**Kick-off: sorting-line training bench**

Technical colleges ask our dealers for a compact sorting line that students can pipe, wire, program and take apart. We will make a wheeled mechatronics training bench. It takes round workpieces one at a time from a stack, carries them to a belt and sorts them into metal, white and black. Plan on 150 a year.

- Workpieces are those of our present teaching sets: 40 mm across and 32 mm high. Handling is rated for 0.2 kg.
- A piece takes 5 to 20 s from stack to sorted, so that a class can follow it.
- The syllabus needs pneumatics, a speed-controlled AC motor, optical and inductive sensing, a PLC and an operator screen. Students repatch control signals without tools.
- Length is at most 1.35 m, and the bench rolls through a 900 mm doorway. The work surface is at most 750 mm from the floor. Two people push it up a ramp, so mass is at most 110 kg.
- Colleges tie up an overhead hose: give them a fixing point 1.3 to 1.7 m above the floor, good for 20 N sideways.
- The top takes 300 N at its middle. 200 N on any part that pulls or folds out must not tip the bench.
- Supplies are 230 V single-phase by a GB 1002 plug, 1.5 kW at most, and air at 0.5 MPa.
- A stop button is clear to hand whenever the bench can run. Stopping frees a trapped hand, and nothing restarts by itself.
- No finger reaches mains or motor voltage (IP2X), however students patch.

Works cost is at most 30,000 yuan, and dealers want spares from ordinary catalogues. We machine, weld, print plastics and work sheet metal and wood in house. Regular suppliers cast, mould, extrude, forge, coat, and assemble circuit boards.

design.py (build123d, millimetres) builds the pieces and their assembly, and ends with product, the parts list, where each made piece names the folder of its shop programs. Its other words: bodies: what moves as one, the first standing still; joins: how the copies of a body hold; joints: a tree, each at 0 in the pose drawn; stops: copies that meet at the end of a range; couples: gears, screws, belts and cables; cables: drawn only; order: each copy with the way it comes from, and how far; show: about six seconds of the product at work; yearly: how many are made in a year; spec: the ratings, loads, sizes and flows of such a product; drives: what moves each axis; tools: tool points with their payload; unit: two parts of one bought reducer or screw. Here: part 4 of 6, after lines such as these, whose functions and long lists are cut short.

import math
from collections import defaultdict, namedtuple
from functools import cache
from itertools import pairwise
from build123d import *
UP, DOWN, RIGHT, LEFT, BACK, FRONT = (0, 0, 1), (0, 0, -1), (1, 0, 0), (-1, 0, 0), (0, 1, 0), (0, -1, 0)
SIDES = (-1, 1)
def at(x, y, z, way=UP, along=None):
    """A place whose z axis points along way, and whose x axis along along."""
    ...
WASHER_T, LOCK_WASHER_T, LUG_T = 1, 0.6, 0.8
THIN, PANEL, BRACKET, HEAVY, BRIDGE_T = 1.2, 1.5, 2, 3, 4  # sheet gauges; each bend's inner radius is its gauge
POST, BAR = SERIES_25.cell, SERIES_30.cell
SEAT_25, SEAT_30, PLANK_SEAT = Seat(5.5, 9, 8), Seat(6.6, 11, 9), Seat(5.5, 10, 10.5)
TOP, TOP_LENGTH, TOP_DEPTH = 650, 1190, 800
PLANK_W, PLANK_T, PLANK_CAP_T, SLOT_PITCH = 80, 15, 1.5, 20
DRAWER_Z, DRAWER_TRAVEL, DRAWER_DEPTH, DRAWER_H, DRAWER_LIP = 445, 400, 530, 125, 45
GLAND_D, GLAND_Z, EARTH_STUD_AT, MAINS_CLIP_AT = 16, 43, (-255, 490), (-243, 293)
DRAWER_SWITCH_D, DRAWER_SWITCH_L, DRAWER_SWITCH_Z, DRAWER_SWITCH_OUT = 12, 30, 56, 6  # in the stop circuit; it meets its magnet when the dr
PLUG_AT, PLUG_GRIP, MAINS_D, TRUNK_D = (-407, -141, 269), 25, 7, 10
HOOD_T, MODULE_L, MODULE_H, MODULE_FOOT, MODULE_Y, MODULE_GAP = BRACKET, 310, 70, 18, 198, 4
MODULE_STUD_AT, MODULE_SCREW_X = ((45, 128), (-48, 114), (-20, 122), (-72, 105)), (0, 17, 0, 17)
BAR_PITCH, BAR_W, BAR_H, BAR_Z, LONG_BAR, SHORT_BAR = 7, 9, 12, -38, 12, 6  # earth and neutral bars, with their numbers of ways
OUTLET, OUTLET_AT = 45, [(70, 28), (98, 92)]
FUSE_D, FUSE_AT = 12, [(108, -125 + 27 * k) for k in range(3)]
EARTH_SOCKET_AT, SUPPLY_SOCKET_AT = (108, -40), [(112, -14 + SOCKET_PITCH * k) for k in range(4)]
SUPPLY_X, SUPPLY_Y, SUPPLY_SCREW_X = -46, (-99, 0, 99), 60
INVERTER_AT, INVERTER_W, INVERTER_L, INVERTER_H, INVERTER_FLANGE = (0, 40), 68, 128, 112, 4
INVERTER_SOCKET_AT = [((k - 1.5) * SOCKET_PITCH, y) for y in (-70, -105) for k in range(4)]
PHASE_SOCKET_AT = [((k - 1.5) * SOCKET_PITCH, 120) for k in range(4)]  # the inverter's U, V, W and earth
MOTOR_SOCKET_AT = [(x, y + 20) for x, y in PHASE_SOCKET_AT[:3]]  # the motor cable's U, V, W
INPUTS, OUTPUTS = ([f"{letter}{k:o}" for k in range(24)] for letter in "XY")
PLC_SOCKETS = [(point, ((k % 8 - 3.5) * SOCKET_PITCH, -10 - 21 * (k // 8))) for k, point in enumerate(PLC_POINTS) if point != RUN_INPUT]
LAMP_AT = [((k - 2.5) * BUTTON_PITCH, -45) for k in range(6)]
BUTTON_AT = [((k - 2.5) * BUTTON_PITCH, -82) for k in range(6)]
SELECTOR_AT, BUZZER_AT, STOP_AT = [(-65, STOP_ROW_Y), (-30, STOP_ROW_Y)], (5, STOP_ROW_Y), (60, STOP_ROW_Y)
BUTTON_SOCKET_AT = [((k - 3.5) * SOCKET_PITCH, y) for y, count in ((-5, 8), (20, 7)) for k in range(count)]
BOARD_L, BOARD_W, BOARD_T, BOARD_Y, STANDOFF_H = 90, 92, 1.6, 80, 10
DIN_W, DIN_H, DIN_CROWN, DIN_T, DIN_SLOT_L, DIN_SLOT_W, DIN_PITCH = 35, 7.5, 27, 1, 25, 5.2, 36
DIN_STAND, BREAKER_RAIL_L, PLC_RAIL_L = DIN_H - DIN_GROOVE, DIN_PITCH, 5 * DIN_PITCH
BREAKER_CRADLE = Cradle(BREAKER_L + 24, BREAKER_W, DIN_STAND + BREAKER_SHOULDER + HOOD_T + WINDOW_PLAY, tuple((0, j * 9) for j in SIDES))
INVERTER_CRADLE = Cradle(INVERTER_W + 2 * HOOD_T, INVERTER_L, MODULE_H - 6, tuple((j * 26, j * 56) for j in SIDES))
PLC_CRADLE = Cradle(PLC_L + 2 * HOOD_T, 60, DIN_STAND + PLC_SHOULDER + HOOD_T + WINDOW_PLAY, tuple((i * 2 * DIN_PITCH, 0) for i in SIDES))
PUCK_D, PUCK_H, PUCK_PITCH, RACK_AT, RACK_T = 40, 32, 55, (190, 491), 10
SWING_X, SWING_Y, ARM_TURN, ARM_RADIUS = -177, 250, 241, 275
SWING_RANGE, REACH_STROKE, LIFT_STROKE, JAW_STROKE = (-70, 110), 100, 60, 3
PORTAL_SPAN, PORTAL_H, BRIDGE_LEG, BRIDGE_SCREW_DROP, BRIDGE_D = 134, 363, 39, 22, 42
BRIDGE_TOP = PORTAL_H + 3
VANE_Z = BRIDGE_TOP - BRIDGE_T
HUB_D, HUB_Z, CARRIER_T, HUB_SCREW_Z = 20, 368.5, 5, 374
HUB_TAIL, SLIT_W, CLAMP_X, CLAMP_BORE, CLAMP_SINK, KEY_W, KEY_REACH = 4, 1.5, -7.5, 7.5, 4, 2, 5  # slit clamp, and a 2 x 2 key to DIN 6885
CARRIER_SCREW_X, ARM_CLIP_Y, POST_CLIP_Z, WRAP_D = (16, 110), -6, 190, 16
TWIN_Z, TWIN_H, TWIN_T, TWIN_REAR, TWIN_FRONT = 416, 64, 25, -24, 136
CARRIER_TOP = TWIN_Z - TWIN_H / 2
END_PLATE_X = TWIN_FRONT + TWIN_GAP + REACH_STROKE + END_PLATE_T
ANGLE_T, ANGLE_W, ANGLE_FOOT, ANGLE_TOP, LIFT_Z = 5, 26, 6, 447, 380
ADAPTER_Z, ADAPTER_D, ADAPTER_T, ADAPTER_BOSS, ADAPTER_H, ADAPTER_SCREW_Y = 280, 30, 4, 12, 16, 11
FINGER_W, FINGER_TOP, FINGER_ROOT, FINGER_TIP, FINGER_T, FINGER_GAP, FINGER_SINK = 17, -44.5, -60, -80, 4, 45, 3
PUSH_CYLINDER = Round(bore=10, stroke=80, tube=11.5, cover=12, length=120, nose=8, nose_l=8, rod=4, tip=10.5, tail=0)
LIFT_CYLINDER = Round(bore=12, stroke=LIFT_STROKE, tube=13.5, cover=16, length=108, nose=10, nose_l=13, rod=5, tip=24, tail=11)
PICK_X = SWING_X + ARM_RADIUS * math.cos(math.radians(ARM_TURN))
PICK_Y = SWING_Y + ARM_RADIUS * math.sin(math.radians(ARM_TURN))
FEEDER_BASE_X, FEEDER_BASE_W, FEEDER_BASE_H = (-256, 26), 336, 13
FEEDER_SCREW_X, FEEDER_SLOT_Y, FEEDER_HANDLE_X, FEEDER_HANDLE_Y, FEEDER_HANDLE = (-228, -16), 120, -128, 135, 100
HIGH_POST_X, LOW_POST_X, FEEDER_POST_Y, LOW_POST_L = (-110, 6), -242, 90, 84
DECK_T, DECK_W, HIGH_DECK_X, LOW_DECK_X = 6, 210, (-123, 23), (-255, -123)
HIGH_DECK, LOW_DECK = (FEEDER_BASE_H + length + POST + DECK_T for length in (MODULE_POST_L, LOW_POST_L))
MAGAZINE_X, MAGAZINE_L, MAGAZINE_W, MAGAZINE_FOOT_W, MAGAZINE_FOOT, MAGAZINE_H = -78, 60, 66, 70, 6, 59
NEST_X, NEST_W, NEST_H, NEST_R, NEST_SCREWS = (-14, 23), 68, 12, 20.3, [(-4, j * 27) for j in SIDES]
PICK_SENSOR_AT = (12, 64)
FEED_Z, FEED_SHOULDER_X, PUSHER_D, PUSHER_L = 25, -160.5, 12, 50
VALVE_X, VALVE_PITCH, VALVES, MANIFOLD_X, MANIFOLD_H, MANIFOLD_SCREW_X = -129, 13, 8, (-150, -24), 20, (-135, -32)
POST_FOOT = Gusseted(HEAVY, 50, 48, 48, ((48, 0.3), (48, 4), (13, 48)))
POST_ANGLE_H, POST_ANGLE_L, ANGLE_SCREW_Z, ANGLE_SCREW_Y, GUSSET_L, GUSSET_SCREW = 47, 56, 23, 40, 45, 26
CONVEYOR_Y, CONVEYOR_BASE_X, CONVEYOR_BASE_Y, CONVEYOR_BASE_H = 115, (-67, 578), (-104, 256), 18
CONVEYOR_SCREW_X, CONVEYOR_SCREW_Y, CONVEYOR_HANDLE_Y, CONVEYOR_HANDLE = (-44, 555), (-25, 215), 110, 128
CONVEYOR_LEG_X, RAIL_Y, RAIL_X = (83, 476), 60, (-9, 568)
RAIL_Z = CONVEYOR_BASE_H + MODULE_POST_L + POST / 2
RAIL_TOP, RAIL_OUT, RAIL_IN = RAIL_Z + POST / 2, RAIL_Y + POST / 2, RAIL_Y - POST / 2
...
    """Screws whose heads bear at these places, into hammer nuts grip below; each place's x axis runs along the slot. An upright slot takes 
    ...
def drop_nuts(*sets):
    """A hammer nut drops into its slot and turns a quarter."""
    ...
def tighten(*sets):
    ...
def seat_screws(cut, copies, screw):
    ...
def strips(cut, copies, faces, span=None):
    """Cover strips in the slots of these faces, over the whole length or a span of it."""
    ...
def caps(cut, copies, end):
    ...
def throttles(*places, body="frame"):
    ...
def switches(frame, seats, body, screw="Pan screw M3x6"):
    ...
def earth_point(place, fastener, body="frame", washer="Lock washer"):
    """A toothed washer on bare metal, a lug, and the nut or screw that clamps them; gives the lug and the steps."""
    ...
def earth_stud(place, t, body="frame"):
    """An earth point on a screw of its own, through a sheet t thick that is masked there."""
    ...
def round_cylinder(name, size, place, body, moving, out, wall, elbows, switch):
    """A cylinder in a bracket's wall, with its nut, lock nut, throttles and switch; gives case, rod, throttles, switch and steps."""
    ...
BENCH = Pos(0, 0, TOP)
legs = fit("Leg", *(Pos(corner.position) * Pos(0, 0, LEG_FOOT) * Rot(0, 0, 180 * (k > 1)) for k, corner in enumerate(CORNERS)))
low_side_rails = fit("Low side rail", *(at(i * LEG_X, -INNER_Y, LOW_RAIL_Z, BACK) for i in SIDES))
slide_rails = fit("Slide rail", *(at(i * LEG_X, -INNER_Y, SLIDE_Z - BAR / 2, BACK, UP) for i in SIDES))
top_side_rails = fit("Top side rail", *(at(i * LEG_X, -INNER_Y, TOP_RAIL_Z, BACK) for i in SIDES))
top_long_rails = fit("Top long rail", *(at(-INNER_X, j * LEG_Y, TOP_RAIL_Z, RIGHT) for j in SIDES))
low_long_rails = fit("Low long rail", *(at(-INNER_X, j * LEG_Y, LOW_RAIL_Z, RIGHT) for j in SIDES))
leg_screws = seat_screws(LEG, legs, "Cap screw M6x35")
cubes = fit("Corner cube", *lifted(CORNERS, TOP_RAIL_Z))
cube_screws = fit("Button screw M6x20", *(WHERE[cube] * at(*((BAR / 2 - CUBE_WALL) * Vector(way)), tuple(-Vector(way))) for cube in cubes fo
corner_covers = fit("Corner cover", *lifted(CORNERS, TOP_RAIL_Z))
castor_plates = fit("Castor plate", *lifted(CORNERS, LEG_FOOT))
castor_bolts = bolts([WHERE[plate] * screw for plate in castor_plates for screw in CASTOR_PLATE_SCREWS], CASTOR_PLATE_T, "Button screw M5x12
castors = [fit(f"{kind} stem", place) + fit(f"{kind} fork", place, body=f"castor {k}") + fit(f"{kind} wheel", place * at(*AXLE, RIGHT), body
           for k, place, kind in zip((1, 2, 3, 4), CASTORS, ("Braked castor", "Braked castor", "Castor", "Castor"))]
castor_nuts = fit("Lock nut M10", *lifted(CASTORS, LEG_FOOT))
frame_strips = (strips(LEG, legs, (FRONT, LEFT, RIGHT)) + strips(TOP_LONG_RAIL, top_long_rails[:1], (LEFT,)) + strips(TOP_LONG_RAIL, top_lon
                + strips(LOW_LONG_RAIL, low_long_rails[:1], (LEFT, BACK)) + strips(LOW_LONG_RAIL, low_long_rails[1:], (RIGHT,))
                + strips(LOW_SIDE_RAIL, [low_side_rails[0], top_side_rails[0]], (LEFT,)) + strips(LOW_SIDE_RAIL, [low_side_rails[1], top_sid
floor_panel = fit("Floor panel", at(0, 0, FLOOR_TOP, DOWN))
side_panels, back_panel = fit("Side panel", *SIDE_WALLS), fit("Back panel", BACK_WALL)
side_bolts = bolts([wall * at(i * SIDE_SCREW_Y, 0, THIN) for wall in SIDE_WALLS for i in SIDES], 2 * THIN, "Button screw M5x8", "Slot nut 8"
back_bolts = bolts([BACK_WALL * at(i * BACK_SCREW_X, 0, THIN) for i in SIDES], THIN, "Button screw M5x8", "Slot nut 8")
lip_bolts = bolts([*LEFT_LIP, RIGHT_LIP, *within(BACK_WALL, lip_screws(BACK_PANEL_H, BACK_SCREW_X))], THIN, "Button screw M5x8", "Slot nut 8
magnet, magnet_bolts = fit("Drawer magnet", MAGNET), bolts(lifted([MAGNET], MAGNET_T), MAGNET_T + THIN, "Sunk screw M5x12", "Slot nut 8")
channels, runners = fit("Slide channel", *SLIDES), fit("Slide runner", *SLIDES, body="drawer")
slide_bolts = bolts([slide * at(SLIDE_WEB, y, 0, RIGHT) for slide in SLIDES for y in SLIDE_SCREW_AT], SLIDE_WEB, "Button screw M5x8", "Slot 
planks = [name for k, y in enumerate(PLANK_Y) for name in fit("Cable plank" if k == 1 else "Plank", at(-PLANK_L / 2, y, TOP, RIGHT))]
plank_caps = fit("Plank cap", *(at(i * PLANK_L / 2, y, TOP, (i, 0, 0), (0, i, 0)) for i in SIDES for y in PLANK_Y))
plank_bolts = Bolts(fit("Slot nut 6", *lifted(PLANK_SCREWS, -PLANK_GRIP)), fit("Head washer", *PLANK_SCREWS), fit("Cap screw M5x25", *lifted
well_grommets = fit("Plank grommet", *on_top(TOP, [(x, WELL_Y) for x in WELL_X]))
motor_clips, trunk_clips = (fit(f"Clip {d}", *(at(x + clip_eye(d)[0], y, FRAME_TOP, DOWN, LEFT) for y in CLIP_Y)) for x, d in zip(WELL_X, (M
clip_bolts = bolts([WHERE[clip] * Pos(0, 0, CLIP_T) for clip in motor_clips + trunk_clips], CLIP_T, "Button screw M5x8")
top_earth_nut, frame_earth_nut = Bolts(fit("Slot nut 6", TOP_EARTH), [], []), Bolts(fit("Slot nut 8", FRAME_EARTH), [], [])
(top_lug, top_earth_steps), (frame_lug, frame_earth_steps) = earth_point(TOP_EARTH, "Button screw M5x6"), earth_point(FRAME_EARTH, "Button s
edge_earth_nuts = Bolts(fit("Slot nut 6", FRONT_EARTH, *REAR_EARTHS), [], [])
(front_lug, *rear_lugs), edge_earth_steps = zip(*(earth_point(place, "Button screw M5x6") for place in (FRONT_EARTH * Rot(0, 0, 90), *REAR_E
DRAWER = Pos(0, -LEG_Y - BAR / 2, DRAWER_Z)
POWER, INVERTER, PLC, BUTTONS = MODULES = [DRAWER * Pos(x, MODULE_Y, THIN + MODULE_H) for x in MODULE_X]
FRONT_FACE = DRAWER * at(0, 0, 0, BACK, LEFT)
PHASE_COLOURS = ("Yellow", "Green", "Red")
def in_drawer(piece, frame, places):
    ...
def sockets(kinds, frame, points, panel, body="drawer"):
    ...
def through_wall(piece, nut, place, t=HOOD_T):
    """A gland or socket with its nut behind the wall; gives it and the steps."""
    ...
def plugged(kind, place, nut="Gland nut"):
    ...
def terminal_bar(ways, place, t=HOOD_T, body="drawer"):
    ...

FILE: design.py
def cradled(name, size, module, seat, rail_way=None):
    """A device on its cradle, which comes from under the hood: clipped on a rail that runs along rail_way, or else screwed through its base. Gives the device and the steps."""
    cradle, floor = in_drawer(f"{name} cradle", module, [seat]), module * seat * Pos(0, 0, -size.depth)
    nuts = in_drawer("Clinch nut", module * seat, from_below(-2 * HOOD_T, cradle_feet(size))) + in_drawer("Clinch nut", floor, from_below(-HOOD_T, size.screws))
    join("press", nuts, cradle)
    if rail_way:
        rail, screws = in_drawer(f"{name} rail", floor, [at(0, 0, 0, UP, rail_way)]), in_drawer("Button screw M5x6", floor, on_top(DIN_T, size.screws))
        device = in_drawer(name, floor, [at(0, 0, DIN_STAND)])
        join("snap", device, rail)
        steps = [put(UP, 70, *rail), *axial(screws), put(UP, 70, *device)]
    else:
        device, screws = fit(name, floor, body="drawer"), in_drawer("Button screw M5x8", floor, on_top(INVERTER_FLANGE, size.screws))
        steps = [put(UP, 70, *device), *axial(screws, INVERTER_H + 10)]
    face_screws = in_drawer("Button screw M5x6", module, cradle_screws(size, seat))
    return device[0], [group(f"cradled {name}", {"put": cradle}, *axial(nuts, 8), *steps), put(DOWN, 130, f"@cradled {name}"), *axial(face_screws)]


drawer_box, drawer_front = fit("Drawer box", DRAWER, body="drawer"), fit("Drawer front", FRONT_FACE, body="drawer")
join("weld", drawer_front, drawer_box)  # spot welds along the box's low front wall
pulls = in_drawer("Drawer pull", DRAWER, [at(x, 0, z, FRONT) for x, z in PULL_AT])
join("snap", pulls, drawer_front)
runner_screws = in_drawer("Button screw M4x8", DRAWER, RUNNER_SCREWS)
drawer_gland_steps = [step for place in DRAWER_GLANDS for step in through_wall("Gland", "Gland nut", DRAWER * place, THIN)[1]]
mains_clip, mains_clip_screw = in_drawer(f"Clip {MAINS_D}", DRAWER, [at(*MAINS_CLIP_AT, 0, DOWN, FRONT)]), in_drawer("Button screw M5x6", DRAWER, [at(*MAINS_CLIP_AT, -CLIP_T, DOWN)])
drawer_switch = in_drawer("Drawer switch", DRAWER * DRAWER_SWITCH, [at(0, 0, DRAWER_SWITCH_OUT, DOWN)])
drawer_switch_nuts = in_drawer("Thin nut M12x1", DRAWER * DRAWER_SWITCH, [at(0, 0, 0), at(0, 0, -THIN, DOWN)])
drawer_lug, drawer_earth_steps = earth_stud(DRAWER * Pos(*EARTH_STUD_AT, THIN), THIN, "drawer")
floor_nuts = in_drawer("Clinch nut", DRAWER, [*from_below(0, MODULE_SCREW_AT), at(*MAINS_CLIP_AT, THIN)])
join("press", floor_nuts, drawer_box)
power_panel, inverter_panel, plc_panel, button_panel = (fit(f"{name} panel", frame, body="drawer") for name, frame in zip(("Power", "Inverter", "PLC", "Button"), MODULES))
module_lugs, module_earth_steps = zip(*(earth_stud(frame * at(*spot, -HOOD_T, DOWN), HOOD_T, "drawer") for frame, spot in zip(MODULES, MODULE_STUD_AT)))
module_screws = in_drawer("Button screw M5x6", DRAWER, on_top(THIN + HOOD_T, MODULE_SCREW_AT))
RACK = DRAWER * Pos(*RACK_AT, THIN)
rack = fit("Workpiece rack", RACK, body="drawer")
join("glue", rack, drawer_box)
pucks = [name for k, kind in enumerate(("Metal", "White", "Black")) for name in in_drawer(f"{kind} workpiece", RACK, on_top(0, PUCK_AT[2 * k:2 * k + 2]))]
join("rests", pucks, drawer_box)
plug = fit("Mains plug", Pos(PLUG_AT), body="drawer")

# Power module
breaker, breaker_steps = cradled("Breaker", BREAKER_CRADLE, POWER, BREAKER_SEAT, BACK)
supplies = [name for volts, y in zip((24, 24, 5), SUPPLY_Y) for name in in_drawer(f"Supply {volts} V", POWER, [at(SUPPLY_X, y, -HOOD_T, DOWN)])]
supply_screws = in_drawer("Button screw M4x6", POWER, on_top(0, SUPPLY_SCREW_AT))
outlets, outlet_plugs = in_drawer("Outlet", POWER, on_top(0, OUTLET_AT)), in_drawer("Mains plug", POWER, [at(x, y + PLUG_NECK, OUTLET_RIM + PLUG_T / 2, BACK) for x, y in OUTLET_AT])
join("snap", outlets, power_panel)
join("press", outlet_plugs, outlets)
fuses, fuse_nuts = in_drawer("Fuse holder", POWER, on_top(0, FUSE_AT)), in_drawer("Thin nut M12x1", POWER, from_below(-HOOD_T, FUSE_AT))
power_sockets = sockets(("Earth", *("Plus", "Minus") * 2), POWER, [EARTH_SOCKET_AT, *SUPPLY_SOCKET_AT], power_panel)
(earth_bar, earth_bar_steps), (neutral_bar, neutral_bar_steps) = terminal_bar(LONG_BAR, POWER * EARTH_BAR), terminal_bar(SHORT_BAR, POWER * NEUTRAL_BAR)
power_link, (power_gland, power_gland_steps) = plugged("Link", POWER * POWER_LINK), through_wall("Gland", "Gland nut", POWER * POWER_GLAND)
power_grommet = in_drawer("Base grommet", POWER, [POWER_GROMMET])

# Inverter module
inverter, inverter_steps = cradled("Inverter", INVERTER_CRADLE, INVERTER, INVERTER_SEAT)
phase_sockets = sockets((*PHASE_COLOURS, "Earth"), INVERTER, PHASE_SOCKET_AT, inverter_panel)
motor_sockets = sockets(PHASE_COLOURS, INVERTER, MOTOR_SOCKET_AT, inverter_panel)
inverter_sockets = sockets((*["Signal"] * (len(INVERTER_SOCKET_AT) - 1), "Minus"), INVERTER, INVERTER_SOCKET_AT, inverter_panel)
inverter_bar, inverter_bar_steps = terminal_bar(SHORT_BAR, INVERTER * INVERTER_BAR)
inverter_link, (motor_gland, motor_gland_steps) = plugged("Link", INVERTER * INVERTER_LINK), through_wall("Gland", "Gland nut", INVERTER * MOTOR_GLAND)
inverter_gland, inverter_gland_steps = through_wall("Gland", "Gland nut", INVERTER * INVERTER_GLAND)

# PLC module
plc, plc_steps = cradled("PLC", PLC_CRADLE, PLC, PLC_SEAT, RIGHT)
plc_sockets = sockets([{"24 V": "Plus", "0 V": "Minus"}.get(point, "Signal") for point, _ in PLC_SOCKETS], PLC, [spot for _, spot in PLC_SOCKETS], plc_panel)
plc_bar, plc_bar_steps = terminal_bar(SHORT_BAR, PLC * PLC_BAR)
plc_link, trunk_link = plugged("Link", PLC * PLC_LINK), plugged("Trunk", PLC * TRUNK_ENTRY, "Trunk nut")
plc_gland, plc_gland_steps = through_wall("Gland", "Gland nut", PLC * PLC_GLAND)

# Button module
lamps, buttons = ([name for k, colour in enumerate(PHASE_COLOURS) for name in in_drawer(f"{colour} {kind}", BUTTONS, on_top(0, points[k::3]))] for kind, points in (("lamp", LAMP_AT), ("button", BUTTON_AT)))
selectors, buzzer, stop_button = (in_drawer(name, BUTTONS, on_top(0, points)) for name, points in (("Selector", SELECTOR_AT), ("Buzzer", [BUZZER_AT]), ("Emergency stop", [STOP_AT])))
control_nuts = in_drawer("Thin nut M16x1", BUTTONS, from_below(-HOOD_T, CONTROLS_AT))
reset_button, start_button = buttons[0], buttons[2]
signals, keys = lamps + buzzer, [key for key in buttons + selectors if key not in (reset_button, start_button)]
button_sockets = sockets((*["Signal"] * len(signals), "Minus", *["Signal"] * len(keys), "Plus"), BUTTONS, BUTTON_SOCKET_AT, button_panel)
standoffs = in_drawer("Standoff", BUTTONS, from_below(0, STANDOFF_AT))
join("press", standoffs, button_panel)
stop_board = in_drawer("Stop board", BUTTONS, [at(0, BOARD_Y, -STANDOFF_H, DOWN)])
board_screws = in_drawer("Pan screw M3x6", BUTTONS, from_below(-STANDOFF_H - BOARD_T, STANDOFF_AT))
button_links = [plugged("Link", BUTTONS * place) for place in BUTTON_LINKS]


def plc_socket(point, k=0):
    """The PLC module's k-th socket of that name."""
    return [socket for socket, (name, _) in zip(plc_sockets, PLC_SOCKETS) if name == point][k]


# The patch leads of the standard exercise, from socket to socket; the PLC's sinking inputs and its outputs are all switched to 24 V
COIL_OUTPUTS, BELT_OUTPUTS, TOWER_OUTPUTS, SIGNAL_OUTPUTS, KEY_INPUTS = OUTPUTS[:9], OUTPUTS[9:12], OUTPUTS[12:15], OUTPUTS[16:23], INPUTS[16:22]
PATCHES = [*zip(button_sockets, map(plc_socket, (*SIGNAL_OUTPUTS, "0 V", *KEY_INPUTS, "24 V"))),
           *zip(inverter_sockets, map(plc_socket, BELT_OUTPUTS)), (inverter_sockets[-1], plc_socket("0 V", 1))]
patched = [socket for pair in PATCHES for socket in pair]
patch_plugs = fit("Patch plug", *(WHERE[socket] for socket in patched), body="drawer")
join("press", patch_plugs, patched)
bridged = [socket for pair in zip(phase_sockets, motor_sockets) for socket in pair]
phase_plugs = fit("Phase plug", *(WHERE[socket] for socket in bridged), body="drawer")
join("press", phase_plugs, bridged)
link_plugs = [link.plug for link in (power_link, inverter_link, plc_link, trunk_link, *button_links)]

drawer_steps = [
    group("power module", {"put": power_panel}, put(DOWN, 80, *supplies), *axial(supply_screws), *module_earth_steps[0], *earth_bar_steps, *neutral_bar_steps, *power_gland_steps, *power_link.steps,
          *axial(power_grommet, 10), put(UP, 35, *outlets, *fuses, *power_sockets), *axial(fuse_nuts, 30), *breaker_steps),
    group("inverter module", {"put": inverter_panel}, *module_earth_steps[1], *inverter_link.steps, *motor_gland_steps, *inverter_gland_steps,
          put(UP, 35, *phase_sockets, *motor_sockets, *inverter_sockets), *inverter_steps, *inverter_bar_steps),
    group("PLC module", {"put": plc_panel}, *module_earth_steps[2], *plc_bar_steps, *plc_gland_steps, *plc_link.steps, *trunk_link.steps, put(UP, 35, *plc_sockets), *plc_steps),
    group("button module", {"put": button_panel}, put(UP, 15, *standoffs), *module_earth_steps[3], *(step for link in button_links for step in link.steps),
          put(UP, 35, *lamps, *buttons, *selectors, *buzzer, *stop_button, *button_sockets), *axial(control_nuts, 30), put(DOWN, 70, *stop_board), *axial(board_screws)),
    group("drawer", {"put": drawer_box}, put(FRONT, 30, *drawer_front), *axial(pulls, 25), *axial(floor_nuts, 15), *drawer_gland_steps, *axial(mains_clip, 15), *axial(mains_clip_screw),
          *axial(drawer_switch, 20), *axial(drawer_switch_nuts, DRAWER_SWITCH_L), *drawer_earth_steps, put(UP, 140, *rack), put(UP, 140, *pucks), *(put(UP, 140, f"@{name} module") for name in ("power", "inverter", "PLC", "button")), *axial(module_screws),
          *axial(link_plugs, 15), put(UP, 30, *outlet_plugs, *patch_plugs, *phase_plugs)),
    put(FRONT, DRAWER_DEPTH + 40, "@drawer"),
    *({"put": [screw], "path": [heading(WHERE[screw], (0, 0, 20)), [0, 0, 50], [0, SWING_Y - WHERE[screw].position.Y, 0], [0, 0, -280]]} for screw in runner_screws),
    {"put": plug, "path": [[60, 0, 0], [0, -330, 0]]}]


def table_bolts(points, grip, screw, washers=True):
    """Screws into the top's slots."""
    return bolts(on_top(TOP + grip, points), grip, screw, washers=washers)


def world(frame, x, y, z=0):
    return tuple((frame * Pos(x, y, z)).position)


# Feeder
FEEDER = BENCH * Pos(PICK_X, PICK_Y)
FEEDER_BASE, HIGH, LOW = (FEEDER * Pos(0, 0, z) for z in (FEEDER_BASE_H, HIGH_DECK, LOW_DECK))
feeder_base = fit("Feeder base", FEEDER_BASE * Rot(180, 0, 0))
feeder_handles = fit("Feeder handle", *within(FEEDER_BASE, on_top(0, [(FEEDER_HANDLE_X, j * FEEDER_HANDLE_Y) for j in SIDES])))
low_posts, inner_posts, outer_posts = (fit(name, *within(FEEDER_BASE, on_top(0, FEEDER_POST_AT[k:k + 2]))) for name, k in (("Low post", 0), ("Inner post", 2), ("Module post", 4)))
feeder_post_screws = fit("Button screw M5x16", *within(FEEDER_BASE, from_below(-BRACKET, FEEDER_POST_AT)))
feeder_small_screws = fit("Button screw M4x8", *within(FEEDER_BASE, from_below(-BRACKET, FEEDER_HANDLE_AT + MANIFOLD_SCREW_AT)))
VALVE_PLACES = [FEEDER_BASE * Pos(VALVE_X + k * VALVE_PITCH, 0, MANIFOLD_H) for k in range(VALVES)]
DUMP_PLACE = VALVE_PLACES[0] * Pos(-VALVE_PITCH, 0)
coil_plugs, dump_plug = fit("Coil plug", *VALVE_PLACES, VALVE_PLACES[-1] * Rot(0, 0, 180)), fit("Coil plug", DUMP_PLACE)
valve_bank = fit("Manifold", FEEDER_BASE) + fit("Dump valve", DUMP_PLACE) + fit("Valve", *VALVE_PLACES[:-1]) + fit("Double valve", VALVE_PLACES[-1]) + coil_plugs + dump_plug
high_rails, low_rails = (fit(name, *(deck_top * at(x - POST / 2, j * FEEDER_POST_Y, -DECK_T - POST / 2, RIGHT) for j in SIDES))
                         for name, deck_top, x in (("High rail", HIGH, HIGH_POST_X[0]), ("Low rail", LOW, LOW_POST_X)))
rail_screws = seat_screws(INNER_POST, inner_posts, "Cap screw M5x30") + seat_screws(LOW_RAIL, low_rails, "Cap screw M5x30") + seat_screws(HIGH_RAIL, high_rails, "Cap screw M5x30")
feeder_caps = caps(HIGH_RAIL, high_rails, UP) + caps(LOW_RAIL, low_rails, DOWN)
feeder_strips = (strips(MODULE_POST, inner_posts + outer_posts, (FRONT,)) + strips(LOW_POST, low_posts, (FRONT,))
                 + strips(HIGH_RAIL, high_rails, (LEFT,)) + strips(LOW_RAIL, low_rails, (LEFT,)))
high_deck, low_deck = fit("High deck", HIGH), fit("Low deck", LOW)
deck_bolts = bolts(within(HIGH, on_top(0, HIGH_DECK_SCREW_AT)) + within(LOW, on_top(0, LOW_DECK_SCREW_AT)), DECK_T, "Sunk screw M5x12")
MAGAZINE = HIGH * Pos(MAGAZINE_X, 0)
magazine, nest, pick_sensor = fit("Magazine", MAGAZINE), fit("Nest", HIGH), fit("Pick sensor", HIGH * Pos(*PICK_SENSOR_AT))
deck_screws = fit("Cap screw M4x14", *within(HIGH, from_below(-DECK_T, MAGAZINE_SCREW_AT + NEST_SCREWS)))
pick_sensor_screws = fit("Cap screw M3x10", *within(HIGH, from_below(-DECK_T, PICK_SENSOR_SCREW_AT)))
stack_sensor, stack_nut = fit("Stack sensor", MAGAZINE * STACK_SENSOR_SEAT * Pos(0, 0, -10)), fit("Thin nut M12x1", MAGAZINE * STACK_SENSOR_SEAT)
feed_bracket = fit("Feed bracket", LOW * Pos(FEED_WEB_X, 0) * Rot(0, 0, -90))
feed_bracket_screws = fit("Button screw M5x8", *within(LOW, on_top(BRACKET, FEED_BRACKET_SCREW_AT)))
FEED = HIGH * at(FEED_SHOULDER_X, 0, FEED_Z, RIGHT, DOWN)
feed_case, feed_rod, feed_throttles, feed_switch, feed_steps = round_cylinder("Push", PUSH_CYLINDER, FEED, "frame", "pusher", 0, BRACKET, (35, 90), (-26, 180))
pusher = fit("Pusher", FEED * Pos(0, 0, PUSH_CYLINDER.tip), body="pusher")
FEEDER_HOLD = [(PICK_X + x, SLOT_PITCH / 2 + y) for x, y in FEEDER_SCREW_AT]
feeder_bolts, feeder_spacers = table_bolts(FEEDER_HOLD, FEEDER_BASE_H, "Cap screw M5x20"), fit("Feeder spacer", *on_top(TOP, FEEDER_HOLD))

feeder_steps = [
    group("stack", {"put": high_deck}, put(UP, 20, *magazine, *nest, *pick_sensor), *axial(deck_screws), *axial(pick_sensor_screws), *axial(stack_sensor, 20), *axial(stack_nut, 45)),
    group("feeder", {"put": feeder_base}, put(UP, 30, *valve_bank), put(UP, 30, *feeder_handles, *low_posts, *inner_posts, *outer_posts), *axial(feeder_small_screws), *axial(feeder_post_screws),
          put(LEFT, 30, *low_rails), put(UP, 30, *high_rails), *axial(rail_screws), *axial(feeder_caps, 12), *drop_nuts(deck_bolts), put(LEFT, 30, *low_deck),
          put(UP, 30, "@stack"), *tighten(deck_bolts), put(UP, 20, *feed_bracket), *axial(feed_bracket_screws), *feed_steps, put(RIGHT, 170, *pusher)),
    *drop_nuts(feeder_bolts), put(UP, 20, *feeder_spacers), put(UP, 30, "@feeder"), *tighten(feeder_bolts), *axial(feeder_strips, 8), *axial([feed_switch], 20, RIGHT)]

# Portal, mast and lamp
PORTAL = BENCH * Pos(SWING_X, SWING_Y)
POSTS = [PORTAL * Pos(i * PORTAL_SPAN / 2, 0) for i in SIDES]
MAST_FOOT = BENCH * Pos(MAST_X, MAST_Y)
portal_posts, mast, mast_foot = fit("Portal post", *POSTS), fit("Mast", MAST_FOOT * Pos(0, 0, DECK_T)), fit("Mast foot", MAST_FOOT)
mast_socket = fit("Mast socket", WHERE[mast[0]])
join("weld", mast_socket, mast_foot)

socket_bolts = bolts(within(WHERE[mast[0]], MAST_TUBE_SCREWS), MAST_TUBE_WALL, "Button screw M5x8")
mast_bolts = table_bolts([(MAST_X + x, MAST_Y + y) for x, y in MAST_SCREW_AT], DECK_T, "Cap screw M5x12")
portal_caps = caps(PORTAL_POST, portal_posts, UP) + caps(MAST, mast, UP)
portal_strips = strips(PORTAL_POST, portal_posts, (FRONT,), (POST_ANGLE_H, PORTAL_H)) + strips(MAST, mast, (RIGHT,), (MAST_TUBE_H, MAST.length))
ANGLES = [post * Rot(0, 0, turn) * Pos(0, -POST / 2) for turn in (0, 180) for post in POSTS]
angles = fit("Post angle", *ANGLES)
angle_bolts = bolts([angle * at(0, -HEAVY, ANGLE_SCREW_Z, FRONT, UP) for angle in ANGLES], HEAVY, "Cap screw M5x10", washers=True)
GUSSETS = [PORTAL * at(-BRIDGE_HALF, -POST / 2, 0, BACK, UP), PORTAL * at(BRIDGE_HALF, -POST / 2, 0, BACK, LEFT)]
gussets = fit("Gusset", *GUSSETS)
gusset_bolts = bolts([GUSSETS[0] * GUSSET_SCREWS[0], GUSSETS[1] * GUSSET_SCREWS[1]], BRACKET, "Button screw M5x8")
portal_bolts = table_bolts([world(angle, 0, POST / 2 - ANGLE_SCREW_Y)[:2] for angle in ANGLES], HEAVY, "Cap screw M5x10")
gusset_table_bolts = table_bolts([(SWING_X + i * (BRIDGE_HALF - GUSSET_SCREW), SWING_Y) for i in SIDES], BRACKET, "Button screw M5x8", False)
BRIDGE, VANE = PORTAL * Pos(0, 0, BRIDGE_TOP), PORTAL * Pos(0, 0, VANE_Z)
bridge = fit("Bridge", BRIDGE)
bridge_bolts = bolts(within(BRIDGE, BRIDGE_SCREWS), BRIDGE_T, "Cap screw M5x12", washers=True)
POST_CLIP = POSTS[0] * at(POST / 2, 0, POST_CLIP_Z, RIGHT, BACK)
post_clip, post_clip_bolts = fit(f"Clip {WRAP_D}", POST_CLIP), bolts([POST_CLIP * at(0, 0, CLIP_T, UP, BACK)], CLIP_T, "Button screw M5x8")
LAMP_SEAT, LAMP = POSTS[1] * Pos(0, POST / 2, LAMP_FOOT), BENCH * Pos(LAMP_X, LAMP_Y, LAMP_FOOT)
lamp_bracket, lamp_bolts = fit("Lamp bracket", LAMP_SEAT), bolts([LAMP_SEAT * LAMP_SCREW], HEAVY, "Button screw M5x10")
TIERS = [LAMP * Pos(0, 0, LAMP_BASE_Z - LAMP_FOOT + LAMP_BASE_H + k * (LAMP_RING_H + LENS_H)) for k in range(4)]
lamp = (fit("Lamp base", LAMP) + fit("Lamp ring", *TIERS[:3]) + fit("Lamp cap", TIERS[3])
        + [name for colour, tier in zip(("Green", "Amber", "Red"), TIERS) for name in fit(f"{colour} lens", tier * Pos(0, 0, LAMP_RING_H))])
lamp_nut = fit("Thin nut M10x1", LAMP * at(0, 0, -HEAVY, DOWN))

# Arm
ARM = PORTAL * Rot(0, 0, ARM_TURN)
CARRIER, TWIN, LIFT_ANGLE = ARM * Pos(0, 0, CARRIER_TOP), ARM * Pos(0, 0, TWIN_Z), ARM * Pos(END_PLATE_X, 0, LIFT_Z)
vane_case, vane_adjuster, vane_shaft = fit("Swing case", VANE), fit("Swing adjuster", VANE), fit("Swing shaft", ARM * Pos(0, 0, VANE_Z), body="arm")
swing_stops = [name for body, turn in zip(("pick stop", "place stop"), SWING_STOP_TURN) for name in fit("Swing stop", VANE * Rot(0, 0, turn), body=body)]
vane_screws = fit("Button screw M3x8", *within(BRIDGE, on_top(0, VANE_SCREW_AT)))
vane_throttles = throttles(*within(VANE, VANE_PORTS))
SWING_SWITCHES, sliders, vane_switches, vane_switch_screws = ("pick switch", "place switch"), [], [], []
for name, turn in zip(SWING_SWITCHES, SWING_SWITCH_TURN):
    sliders += fit("Swing slider", VANE * Rot(0, 0, turn), body=name)
    switch, screw = switches(WHERE[sliders[-1]], [SWING_SWITCH_SEAT], name, "Button screw M3x8")
    vane_switches += switch
    vane_switch_screws += screw
carrier = fit("Carrier", CARRIER, body="arm")
hub_screw = fit("Cap screw M4x14", CARRIER * HUB_SCREW * Pos(0, 0, -CLAMP_SINK), body="arm")  # set with thread lock, as are those of the coupling and the fingers
join("clamp", carrier, vane_shaft)
twin_body, twin_rods = fit("Reach cylinder", TWIN, body="arm"), fit("Reach rods", TWIN, body="slide")
carrier_screws = fit("Button screw M4x10", *within(CARRIER, from_below(-CARRIER_T, CARRIER_SCREW_AT)), body="arm")
arm_clip, arm_clip_screw = fit(f"Clip {WRAP_D}", TWIN * ARM_CLIP, body="arm"), fit("Button screw M5x8", TWIN * ARM_CLIP * Pos(0, 0, CLIP_T), body="arm")
twin_throttles = throttles(*within(TWIN, TWIN_PORTS), body="arm")
twin_switches, twin_switch_screws = switches(TWIN, TWIN_SWITCHES, "arm")
lift_angle, angle_screws = fit("Lift angle", LIFT_ANGLE, body="slide"), fit("Button screw M5x12", *within(LIFT_ANGLE, ANGLE_SCREWS), body="slide")
LIFT = LIFT_ANGLE * at(ANGLE_REACH, 0, 0, DOWN)
lift_case, lift_rod, lift_throttles, lift_switch, lift_steps = round_cylinder("Lift", LIFT_CYLINDER, LIFT, "slide", "hand", LIFT_STROKE, ANGLE_FOOT, (0, 180), (-77, 80))
GRIPPER = FEEDER * Pos(0, 0, ADAPTER_Z)
JAWS = [GRIPPER, GRIPPER * Rot(0, 0, 180)]
adapter, gripper = fit("Gripper adapter", GRIPPER, body="hand"), fit("Gripper body", GRIPPER, body="hand")
adapter_screws = fit("Cap screw M3x8", *within(GRIPPER, on_top(ADAPTER_T, ADAPTER_SCREW_AT)), body="hand")
jaws, fingers, finger_screws = [], [], []
for jaw, name in zip(JAWS, ("rear jaw", "front jaw")):
    jaws += fit("Gripper jaw", jaw, body=name)
    fingers += fit("Finger", jaw, body=name)
    finger_screws += fit("Cap screw M3x16", *within(jaw, lifted(FINGER_SCREWS, -FINGER_SINK)), body=name)
gripper_throttles = throttles(*within(GRIPPER, GRIPPER_PORT_PLACES), body="hand")
gripper_switch, gripper_switch_screw = switches(GRIPPER, [GRIPPER_SWITCH], "hand")

arm_steps = [
    group("mast foot", {"put": mast_foot}, put(UP, 20, *mast_socket)), *drop_nuts(mast_bolts), put(UP, 30, "@mast foot"), *tighten(mast_bolts),
    group("mast", {"put": mast}, *drop_nuts(socket_bolts)), put(UP, MAST_TUBE_H + 10, "@mast"), *tighten(socket_bolts),
    *drop_nuts(portal_bolts, gusset_table_bolts), put(UP, 30, *portal_posts), *drop_nuts(angle_bolts, gusset_bolts, bridge_bolts, lamp_bolts, post_clip_bolts),
    *axial(angles, 15, FRONT), *tighten(angle_bolts, portal_bolts), put(UP, 40, *gussets), *tighten(gusset_bolts, gusset_table_bolts), put(UP, 60, *bridge), *tighten(bridge_bolts),
    *axial(portal_caps, 12), *axial(portal_strips, 8), *axial(post_clip, 15), *tighten(post_clip_bolts),
    group("swing", {"put": vane_case + vane_shaft + vane_adjuster + swing_stops + sliders}, *axial(vane_throttles, 10), *axial(vane_switches, 10), *axial(vane_switch_screws)), put(DOWN, 40, "@swing"), *axial(vane_screws),
    group("reach", {"put": twin_body + twin_rods}, put(DOWN, 20, *carrier), *axial(carrier_screws), *axial(twin_throttles, 10), *axial(twin_switches, 10), *axial(twin_switch_screws),
          *axial(arm_clip, 15), *axial(arm_clip_screw), put(heading(ARM, RIGHT), 20, *lift_angle), *axial(angle_screws), *lift_steps,
          group("gripper", {"put": gripper + jaws}, put(UP, 15, *adapter), *axial(adapter_screws), *axial(fingers, 15, BACK), *axial(finger_screws), *axial(gripper_throttles, 10),
                *axial(gripper_switch, 10), *axial(gripper_switch_screw)), put(DOWN, 20, "@gripper")),
    put(UP, 40, "@reach"), *axial(hub_screw), *axial([lift_switch], 20, RIGHT), put(BACK, 20, *lamp_bracket), *tighten(lamp_bolts), put(UP, 30, *lamp), *axial(lamp_nut, 15)]

# Conveyor
CONVEYOR = BENCH * Pos(0, CONVEYOR_Y)
CONVEYOR_BASE, RAILS = CONVEYOR * Pos(0, 0, CONVEYOR_BASE_H), CONVEYOR * Pos(0, 0, RAIL_Z)
conveyor_base = fit("Conveyor base", CONVEYOR_BASE * Rot(180, 0, 0))
base_grommet = fit("Base grommet", CONVEYOR_BASE * Pos(*MOTOR_LEAD_AT))
base_nuts, base_clips = fit("Clinch nut", *within(CONVEYOR_BASE, on_top(0, BASE_CLIP_AT))), fit(f"Clip {MAINS_D}", *(CONVEYOR_BASE * at(x, y, -BRACKET, DOWN, BACK) for x, y in BASE_CLIP_AT))
join("press", base_nuts, conveyor_base)
base_clip_screws = fit("Button screw M5x6", *(WHERE[clip] * Pos(0, 0, CLIP_T) for clip in base_clips))
top_clip, top_clip_bolts = fit(f"Clip {MAINS_D}", BENCH * Pos(TOP_CLIP_AT)), table_bolts([TOP_CLIP_AT], CLIP_T, "Button screw M5x8", False)
conveyor_handles = fit("Conveyor handle", *(CONVEYOR_BASE * at(x, CONVEYOR_HANDLE_Y, 0, UP, BACK) for x in CONVEYOR_SCREW_X))
conveyor_handle_screws = fit("Button screw M4x8", *within(CONVEYOR_BASE, from_below(-BRACKET, CONVEYOR_HANDLE_AT)))
conveyor_legs, chute_posts = fit("Module post", *within(CONVEYOR_BASE, on_top(0, CONVEYOR_LEG_AT))), fit("Chute post", *within(CONVEYOR_BASE, on_top(0, CHUTE_POST_AT)))
conveyor_leg_screws = fit("Button screw M5x16", *within(CONVEYOR_BASE, from_below(-BRACKET, CONVEYOR_LEG_AT + CHUTE_POST_AT)))
long_sills = fit("Long sill", *(CONVEYOR_BASE * at(CONVEYOR_LEG_X[0] + POST / 2, j * RAIL_Y, POST / 2, RIGHT) for j in SIDES))
cross_sills = fit("Cross sill", *(CONVEYOR_BASE * at(x, -RAIL_IN, POST / 2, BACK) for x in CONVEYOR_LEG_X))
sill_bolts = bolts(within(CONVEYOR_BASE, from_below(-BRACKET, LONG_SILL_SCREW_AT) + [at(x, y, -BRACKET, DOWN, BACK) for x, y in CROSS_SILL_SCREW_AT]), BRACKET, "Button screw M5x8")
front_rail, rear_rail = (fit(name, RAILS * at(RAIL_X[0], j * RAIL_Y, 0, RIGHT)) for name, j in (("Front rail", -1), ("Rear rail", 1)))
rail_leg_screws = fit("Cap screw M5x30", *within(RAILS, on_top(POST / 2 - SEAT_25.depth, CONVEYOR_LEG_AT)))
BED = CONVEYOR * Pos(0, 0, RAIL_TOP)
bed, clinch_nuts = fit("Slider bed", BED), fit("Clinch nut", *within(BED, BED_NUTS))  # the hardened kind, for stainless sheet
join("press", clinch_nuts, bed)
bed_screws = fit("Cap screw M5x25", *(RAILS * at(x, j * (RAIL_OUT - SEAT_25.depth), 0, (0, j, 0)) for j in SIDES for x in BED_SCREW_X))
ROLLERS = [RAILS * at(x, 0, 0, BACK, UP) for x in ROLLER_X]
rollers = fit("Head roller", ROLLERS[0], body="head roller") + fit("Tail roller", ROLLERS[1], body="tail roller")
belt = fit("Belt", RAILS * Pos(sum(ROLLER_X) / 2, 0))
PLATES = [RAILS * at(x, j * RAIL_OUT, 0, (0, j, 0)) for x in ROLLER_X for j in SIDES]
BEARINGS = lifted(PLATES, NECK_END - RAIL_OUT)
bearing_plates, outer_rings = fit("Bearing plate", *PLATES), fit("Bearing outer ring", *BEARINGS)
inner_rings = fit("Bearing inner ring", *BEARINGS[:2], body="head roller") + fit("Bearing inner ring", *BEARINGS[2:], body="tail roller")
join("press", inner_rings, [rollers[0]] * 2 + [rollers[1]] * 2)
plate_bolts = bolts([plate * screw for plate in PLATES for screw in PLATE_SCREWS], PLATE_T, "Sunk screw M5x16")
TAIL = RAILS * Pos(RAIL_X[1], 0)
tail_plate, tail_screws, jack_screws = fit("Tail plate", TAIL), fit("Button screw M5x16", *within(TAIL, TAIL_SCREWS)), fit("Cap screw M4x16", *within(TAIL, TAIL_JACKS))
rail_caps = caps(FRONT_RAIL, front_rail + rear_rail, DOWN)
MOTOR = RAILS * at(ROLLER_X[0], MOTOR_WEB_Y + BRACKET, 0, FRONT)
motor_bracket = fit("Motor bracket", CONVEYOR_BASE * Pos(ROLLER_X[0], MOTOR_WEB_Y) * Rot(0, 0, 180))
motor, motor_shaft = fit("Gearmotor", MOTOR), fit("Gearmotor shaft", MOTOR, body="head roller")
motor_washers, motor_screws = fit("Washer M5", *within(MOTOR, on_top(BRACKET, MOTOR_BOLT_AT))), fit("Cap screw M5x12", *within(MOTOR, on_top(BRACKET + WASHER_T, MOTOR_BOLT_AT)))
motor_foot_screws = fit("Button screw M5x12", *within(CONVEYOR_BASE, from_below(-BRACKET, MOTOR_BRACKET_SCREW_AT)))
motor_foot_nuts = fit("Lock nut M5", *within(CONVEYOR_BASE, on_top(BRACKET, MOTOR_BRACKET_SCREW_AT)))
bracket_lug, bracket_earth_steps = earth_stud(WHERE[motor_bracket[0]] * MOTOR_BRACKET_STUD, BRACKET)
motor_lug, motor_earth_steps = earth_point(MOTOR * MOTOR_EARTH, "Button screw M5x8")
COUPLING = ROLLERS[0] * Pos(0, 0, COUPLING_Y)
coupling = fit("Coupling", COUPLING, body="head roller")
coupling_screws = fit("Set screw M4x6", *(COUPLING * seat * Pos(0, 0, flat + 6 - COUPLING_D / 2) for seat, flat in zip(COUPLING_SCREWS, (JOURNAL_FLAT, MOTOR_SHAFT / 2 - 0.5))), body="head roller")
DROP = CONVEYOR * at(DROP_X, RAIL_OUT + BRACKET, 0, FRONT)
drop_plate, drop_sensor = fit("Drop plate", DROP), fit("Drop sensor", DROP)
drop_screws = fit("Pan screw M3x6", *within(DROP, on_top(BRACKET, DROP_SCREW_AT)))
drop_bolts = bolts([DROP * at(0, RAIL_Z, 0, DOWN)], BRACKET, "Button screw M5x8")
RAIL_MARKS = [ROLLER_X[0] + PLATE_L / 2, *(x + i * POST / 2 for x in STATION_X for i in SIDES), ROLLER_X[1] - PLATE_L / 2 - TAKE_UP / 2]
conveyor_strips = (strips(MODULE_POST, conveyor_legs, (FRONT,)) + strips(CHUTE_POST, chute_posts, (FRONT,)) + strips(LONG_SILL, long_sills, (LEFT, BACK)) + strips(CROSS_SILL, cross_sills, (LEFT, FRONT))
                   + [name for start, end in zip(RAIL_MARKS[::2], RAIL_MARKS[1::2]) for name in strips(FRONT_RAIL, front_rail, (LEFT,), (start - RAIL_X[0], end - RAIL_X[0]))])

# Sorting stations and chutes
STATIONS = [CONVEYOR * Pos(x, -RAIL_OUT) for x in STATION_X]
station_brackets = fit("Metal station", STATIONS[0]) + fit("Fibre station", *STATIONS[1:])
station_bolts = bolts([station * at(0, -HEAVY, RAIL_Z, FRONT) for station in STATIONS], HEAVY, "Cap screw M5x10", washers=True)
metal_sensor = fit("Metal sensor", STATIONS[0] * Pos(0, RAIL_OUT, RAIL_TOP + BELT_T + PUCK_H + METAL_GAP))
metal_nuts = fit("Thin nut M12x1", *within(STATIONS[0], [at(0, RAIL_OUT, METAL_BRACKET_Z[1]), at(0, RAIL_OUT, METAL_BRACKET_Z[1] - HEAVY, DOWN)]))

fibre_heads = fit("Fibre head", *(station * Pos(0, RAIL_OUT, FIBRE_SHELF_Z - 20) for station in STATIONS[1:]))
fibre_nuts = fit("Thin nut M6x0.75", *(station * place for station in STATIONS[1:] for place in (at(0, RAIL_OUT, FIBRE_SHELF_Z + HEAVY), at(0, RAIL_OUT, FIBRE_SHELF_Z, DOWN))))
AMPLIFIERS = [station * at(FIBRE_ARM_X, RAIL_OUT + AMPLIFIER_Y, AMPLIFIER_Z, LEFT, FRONT) for station in STATIONS[1:]]
amplifiers, amplifier_lids = fit("Amplifier", *AMPLIFIERS), fit("Amplifier lid", *AMPLIFIERS)
amplifier_screws = fit("Pan screw M3x14", *(station * screw for station in STATIONS[1:] for screw in lifted(AMPLIFIER_SCREWS, AMPLIFIER_T)))
EJECTORS = [station * at(0, -HEAVY, EJECTOR_Z, BACK, UP) for station in STATIONS]
ejectors, tips, station_steps, chute_steps = [], [], [], []
for k, (place, x) in enumerate(zip(EJECTORS, STATION_X)):
    ejectors.append(round_cylinder("Push", PUSH_CYLINDER, place, "frame", f"ejector {k + 1}", 0, HEAVY, (0, 0), (-100, 90)))
    tips += fit("Ejector tip", place * Pos(0, 0, PUSH_CYLINDER.tip), body=f"ejector {k + 1}")
    sensing = ([put(UP, 45, *metal_sensor), *axial(metal_nuts, 45)] if k == 0 else
               [put(UP, 35, fibre_heads[k - 1]), *axial(fibre_nuts[2 * k - 2:2 * k], 25), put(LEFT, 15, amplifiers[k - 1], amplifier_lids[k - 1]), *axial(amplifier_screws[2 * k - 2:2 * k])])
    station_steps += [group(f"station {k + 1}", {"put": [station_brackets[k]]}, *sensing, *ejectors[k][4], put(BACK, 20, tips[k])), put(FRONT, 120, f"@station {k + 1}")]

    chute = CONVEYOR * Pos(x, 0) * CHUTE_SEAT
    floor, strap = fit("Chute floor", chute), fit("Chute bracket", chute)
    bars = fit("Chute bar", *(chute * at(i * CHUTE_BAR_X, -CHUTE_OVERHANG, POST / 2, BACK) for i in SIDES))
    upper = bolts(within(chute, CHUTE_SCREWS[0]), BRACKET, "Button screw M5x8")
    lower = bolts(within(chute, lifted(CHUTE_SCREWS[1], BRACKET)), 2 * BRACKET, "Button screw M5x10")
    leg = bolts([chute * CHUTE_LEG_SCREW], BRACKET, "Button screw M5x8")
    bar_caps = caps(CHUTE_BAR, bars, DOWN)
    chute_steps += [
        *(group(f"bar {bar}", {"put": [bar]}, *drop_nuts(Bolts([upper.nuts[n], lower.nuts[n]], [], [])), *axial(bar_caps[n:n + 1], 12)) for n, bar in enumerate(bars)),
        group(f"chute {k + 1}", {"put": floor}, *(put(heading(chute), 20, f"@bar {bar}") for bar in bars), put(heading(chute, DOWN), 20, *strap), *tighten(upper, lower)),
        *drop_nuts(leg), put(UP, 80, f"@chute {k + 1}"), *tighten(leg)]
CONVEYOR_HOLD = [(x, CONVEYOR_Y + y) for x, y in CONVEYOR_SCREW_AT]
conveyor_bolts, conveyor_spacers = table_bolts(CONVEYOR_HOLD, CONVEYOR_BASE_H, "Cap screw M5x25"), fit("Conveyor spacer", *on_top(TOP, CONVEYOR_HOLD))

conveyor_steps = [
    group("bed", {"put": bed}, *axial(clinch_nuts, 8)),
    *(group(f"roller {k + 1}", {"put": [roller]}, *(put(heading(BEARINGS[n]), 40, inner_rings[n], outer_rings[n]) for n in (2 * k, 2 * k + 1))) for k, roller in enumerate(rollers)),
    group("belt frame", {"put": rear_rail}, put(FRONT, 40, "@bed"), *axial(bed_screws[2:]), put(FRONT, 70, "@roller 1"), put(FRONT, 70, "@roller 2"), put(FRONT, 140, *belt),
          put(FRONT, 50, *front_rail), *axial(bed_screws[:2]), *drop_nuts(plate_bolts, station_bolts, drop_bolts), *axial(bearing_plates, 40), *tighten(plate_bolts),
          put(RIGHT, 30, *tail_plate), *axial(tail_screws), *axial(jack_screws), *axial(rail_caps, 12), put(BACK, 20, *coupling), *axial(coupling_screws[:1])),
    group("drive", {"put": motor_bracket}, *bracket_earth_steps, put(BACK, 45, *motor, *motor_shaft), *axial(motor_washers, 6), *axial(motor_screws), *motor_earth_steps),
    *(group(f"sill {k + 1}", {"put": [sill]}, *drop_nuts(Bolts(sill_bolts.nuts[k:4:2] if k < 2 else sill_bolts.nuts[2 * k:2 * k + 2], [], []))) for k, sill in enumerate(long_sills + cross_sills)),
    group("drop sensor", {"put": drop_plate}, put(BACK, 15, *drop_sensor), *axial(drop_screws)),
    group("conveyor", {"put": conveyor_base}, *axial(base_nuts, 8), *axial(base_clips, 25), *axial(base_clip_screws),
          put(UP, 30, *base_grommet, *conveyor_handles, *conveyor_legs, *chute_posts), *axial(conveyor_handle_screws), *axial(conveyor_leg_screws),
          *(put(UP, 150, f"@sill {k + 1}") for k in range(4)), *tighten(sill_bolts), put(UP, 30, "@belt frame"), *axial(rail_leg_screws),
          put(BACK, 15, "@drop sensor"), *tighten(drop_bolts), put(BACK, 40, "@drive"), *axial(motor_foot_screws), *axial(motor_foot_nuts, 15), *axial(coupling_screws[1:]),
          *station_steps, *tighten(station_bolts), *chute_steps),
    *drop_nuts(conveyor_bolts), put(UP, 20, *conveyor_spacers), put(UP, 30, "@conveyor"), *(put(UP, 37, copy) for copy in conveyor_bolts.washers + conveyor_bolts.screws),
    *axial(conveyor_strips, 8), *axial([ejector[3] for ejector in ejectors], 20, RIGHT), *drop_nuts(top_clip_bolts), *axial(top_clip, 15), *tighten(top_clip_bolts)]

# Regulator and screen on their posts
AIR, SCREEN = BENCH * Pos(REGULATOR_X, REGULATOR_Y), BENCH * Pos(SCREEN_X, SCREEN_Y) * Rot(0, 0, SCREEN_TURN)
air_post, screen_post, feet = fit("Regulator post", AIR * Pos(0, POST / 2)), fit("Screen post", SCREEN * Pos(0, POST / 2)), fit("Post foot", AIR, SCREEN)
post_caps = caps(REGULATOR_POST, air_post, UP) + caps(SCREEN_POST, screen_post, UP)
post_strips = (strips(REGULATOR_POST, air_post, (FRONT,), (POST_FOOT.height, REGULATOR_SCREW_Z - 10)) + strips(REGULATOR_POST, air_post, (RIGHT,))
               + strips(SCREEN_POST, screen_post, (FRONT,), (POST_FOOT.height, SCREEN_Z - 75)))
foot_bolts = bolts(within(AIR, FOOT_POST_SCREWS) + within(SCREEN, FOOT_POST_SCREWS), HEAVY, "Cap screw M5x10", washers=True)
AIR_SLOT_Y, SCREEN_SLOT_Y, TURN = -330, -310, math.radians(SCREEN_TURN)
foot_table_bolts = table_bolts([(REGULATOR_X + i * POST / 2, AIR_SLOT_Y) for i in SIDES]
                               + [(SCREEN_X + i * POST / 2 / math.cos(TURN) - (SCREEN_SLOT_Y - SCREEN_Y) * math.tan(TURN), SCREEN_SLOT_Y) for i in SIDES], HEAVY, "Cap screw M5x10")
air_bracket, air_bolts = fit("Regulator bracket", AIR), bolts(within(AIR, REGULATOR_SCREWS), BRACKET, "Button screw M5x8")
REGULATOR = AIR * Pos(0, -REGULATOR_OUT, REGULATOR_Z)
regulator, regulator_nut = [name for part in ("body", "bonnet", "bowl") for name in fit(f"Regulator {part}", REGULATOR)], fit("Regulator nut", REGULATOR * Pos(0, 0, BRACKET))
gauge, air_fittings = fit("Gauge", REGULATOR * GAUGE_SEAT) + fit("Gauge dial", REGULATOR * GAUGE_SEAT), fit("Air fitting", *within(REGULATOR, REGULATOR_PORTS))
HOUSING = SCREEN * at(0, -HOUSING_DEPTH, SCREEN_Z, BACK, LEFT)
housing, cover = fit("Screen housing", HOUSING), fit("Screen cover", HOUSING)
touch_screen = fit("Screen case", HOUSING) + fit("Screen overlay", HOUSING) + fit("Screen glass", HOUSING)
screen_screws, cover_screws = fit("Pan screw M3x5", *within(HOUSING, on_top(PANEL, SCREEN_SCREWS))), fit("Tapping screw 2.9x6.5", *within(HOUSING, COVER_SCREWS))
cover_bolts = bolts([HOUSING * at(x, y, HOUSING_DEPTH - PANEL, DOWN, BACK) for x, y in COVER_POST_SCREWS], PANEL, "Button screw M5x8")
grommet = fit("Grommet", HOUSING * at(*COVER_GLAND_AT, HOUSING_DEPTH))

stand_steps = [
    *drop_nuts(foot_table_bolts), put(UP, 30, *feet), *tighten(foot_table_bolts), *(
        step for k, post in enumerate(air_post + screen_post) for step in (
            group(f"post {k + 1}", {"put": [post]}, *drop_nuts(Bolts(foot_bolts.nuts[2 * k:2 * k + 2], [], []), (air_bolts, cover_bolts)[k]), *axial(post_caps[k:k + 1], 12)),
            put(UP, 60, f"@post {k + 1}"))),
    *tighten(foot_bolts), *axial(post_strips, 8), put(FRONT, 20, *air_bracket), *tighten(air_bolts),
    {"put": regulator, "path": [[0, 0, -48], [0, -80, 0]]}, *axial(regulator_nut, 50), put(FRONT, 20, *gauge), *axial(air_fittings, 15),
    *axial(cover, 20, DOWN), *tighten(cover_bolts), *axial(grommet, 10),
    group("screen", {"put": housing}, put(heading(HOUSING, DOWN), 40, *touch_screen), *axial(screen_screws)), put(heading(HOUSING, DOWN), 45, "@screen"), *axial(cover_screws)]

# Socket strip and ducts
STRIP = BENCH * Pos(STRIP_X, STRIP_Y, STRIP_H)
strip_housing = fit("Strip housing", STRIP * Rot(180, 0, 0))
strip_lug, strip_earth_steps = earth_stud(WHERE[strip_housing[0]] * STRIP_STUD, PANEL)
strip_bar, strip_bar_steps = terminal_bar(LONG_BAR, WHERE[strip_housing[0]] * STRIP_BAR, PANEL, "frame")
strip_grommet = fit("Grommet", WHERE[strip_housing[0]] * STRIP_INLET)
strip_sockets = sockets((*PHASE_COLOURS, "Blue", "Black", *["Signal"] * (WAYS - MOTOR_WAYS)), STRIP, STRIP_SOCKET_AT, strip_housing, "frame")
BLOCKS = within(STRIP, on_top(0, [(x, TERMINAL_Y) for x in BLOCK_X]))
blocks, block_lids = fit("Terminal block", *BLOCKS), fit("Terminal lid", *BLOCKS)
join("press", block_lids, blocks)
block_screws = fit("Tapping screw 2.9x9.5", *within(STRIP, on_top(BLOCK_SEAT, BLOCK_SCREW_AT)))
strip_bolts = table_bolts([(STRIP_X + x, STRIP_SLOT_Y) for x in STRIP_SCREW_X], PANEL, "Cap screw M5x8")
DUCT, BRANCH = BENCH * Pos(DUCT_X[0], DUCT_Y), BENCH * at(SWING_X, BRANCH_START, 0, UP, BACK)
ducts, duct_lids = fit("Duct", DUCT) + fit("Branch duct", BRANCH), fit("Duct lid", DUCT) + fit("Branch lid", BRANCH)
join("snap", duct_lids, ducts)

duct_bolts = table_bolts([(x, DUCT_Y) for x in DUCT_SCREW_X] + [(SWING_X, y) for y in BRANCH_SCREW_Y], DUCT_WALL, "Cap screw M5x8")

wiring_steps = [
    *drop_nuts(duct_bolts, strip_bolts), *(put(UP, 40, duct) for duct in ducts), *tighten(duct_bolts), *(put(UP, 20, lid) for lid in duct_lids),
    group("socket strip", {"put": strip_housing}, *strip_earth_steps, *strip_bar_steps, *axial(strip_grommet, 10), put(UP, 25, *strip_sockets), put(UP, 20, *blocks), *axial(block_screws), put(UP, 20, *block_lids)),
    put(UP, 30, "@socket strip"), *tighten(strip_bolts)]


# ---------------------------------------------------------------- tubes and leads, each from its device to its source

CABLES = []
Stop = namedtuple("Stop", "body point way")
TUBE, SHEATH, POWER_WIRE, WIRE, CORE = 4, 4, 2.2, 1.6, 1.3
PATCH_LEAD, PHASE_LEAD, LINK_D = 2.5, 3, 5
RED, ORANGE, BLUE, WRAP_GREEN, YELLOW, EARTH, BROWN, WHITE = "#d8324a", "#e8501e", "#2f62b0", "#0d5046", "#e6d232", "#7ab02c", "#6b4226", "#d8d6d2"


def via(frame, *rows, body="frame"):
    """Points in a frame, each (x, y, z) or (x, y, z, direction)."""
    return [Stop(body, Vector(world(frame, *row[:3])), Vector(heading(frame, row[3])).normalized() if row[3:] else None) for row in rows]


def on(copy, *rows):
    """Points in a copy's own frame."""
    return via(WHERE[copy], *rows, body=next(name for name, copies in BODIES.items() if copy in copies))


def rounded(frame, radius, *corners, body="frame"):
    """The bends of a run from corner to corner; the first and the last only set its directions."""
    points, rows = [Vector(corner) for corner in corners], []
    for before, corner, after in zip(points, points[1:], points[2:]):
        u, v = (corner - before).normalized(), (after - corner).normalized()
        back = min(radius * math.tan(math.radians(u.get_angle(v)) / 2), 0.49 * (corner - before).length, 0.49 * (after - corner).length)
        rows += [(*(corner - u * back), tuple(u)), (*(corner + v * back), tuple(v))]
    return via(frame, *rows, body=body)


def faired(stops):
    """A point without a direction takes the mean of its two chords."""
    chords = [(b.point - a.point).normalized() for a, b in pairwise(stops)] or [stops[0].way]
    return [stop._replace(way=(u + v).normalized()) if stop.way is None else stop for stop, u, v in zip(stops, [chords[0], *chords], [*chords, chords[-1]])]


def lane(spine, across, over):
    """Runs beside the spine of a bundle, without twisting."""
    stops, shifted = faired(spine), []
    side = stops[0].way.cross(Vector(UP) if abs(stops[0].way.Z) < 0.9 else Vector(BACK)).normalized()
    for before, stop in pairwise([stops[0], *stops]):
        side -= (before.way + stop.way) * (side.dot(stop.way) / (1 + before.way.dot(stop.way)))
        shifted.append(stop._replace(point=stop.point + side * across + side.cross(stop.way) * over))
    return shifted


def ring(radius, k, count):
    return radius * math.cos(math.tau * k / count), radius * math.sin(math.tau * k / count)


def lead(d, colour, *runs):
    stops = faired([stop for run in runs for stop in run])
    CABLES.append({"d": d, "finish": f"{colour} plastic", "through": [[s.body, [round(v, 2) for v in s.point], [round(v, 3) for v in s.way]] for s in stops]})


def ties(d, spine):
    for stop in faired(spine):
        lead(d, "white", [stop._replace(point=stop.point + stop.way * 1.3 * i) for i in SIDES])


def from_throttle(copy):
    return on(copy, (*THROTTLE_MOUTH, RIGHT))


def to_valve(k, port):
    return via(VALVE_PLACES[k], (0, VALVE_PORT_Y[port], VALVE_PORT_Z, DOWN))


def under_deck(k, port):
    """A tube's arch from the gap between the feeder's outer posts to its valve."""
    gap = HIGH_POST_X[1] - VALVE_X - k * VALVE_PITCH
    return via(VALVE_PLACES[k], (0.3 * gap, VALVE_PORT_Y[port] - 10, 74 + 0.3 * gap)) + to_valve(k, port)


def out_of_duct(way, radius, start_x, branch):
    """Along the main duct, and out through the slot that is nearest to a way of the socket strip."""
    x, y, z = STRIP_X + WAY_X[way], DUCT_Y + 5 - 2.5 * (way % 3), 14 + 2.5 * (way // 3 % 3)
    slot_x = min((DUCT_X[0] + s for s in duct_slots(DUCT_L) if abs(DUCT_X[0] + s - start_x) > 2 * radius), key=lambda s: abs(s - x))
    corners = [(start_x, 0, z)] * branch + [(start_x, y, z), (slot_x, y, z), (slot_x, STRIP_Y, z)]
    return rounded(BENCH, radius, *corners) + via(BENCH, (slot_x, DUCT_Y - DUCT_W / 2 - 2, z, FRONT))


NETS, FREE_INPUTS = [], iter(INPUTS)  # what each way of the strip carries
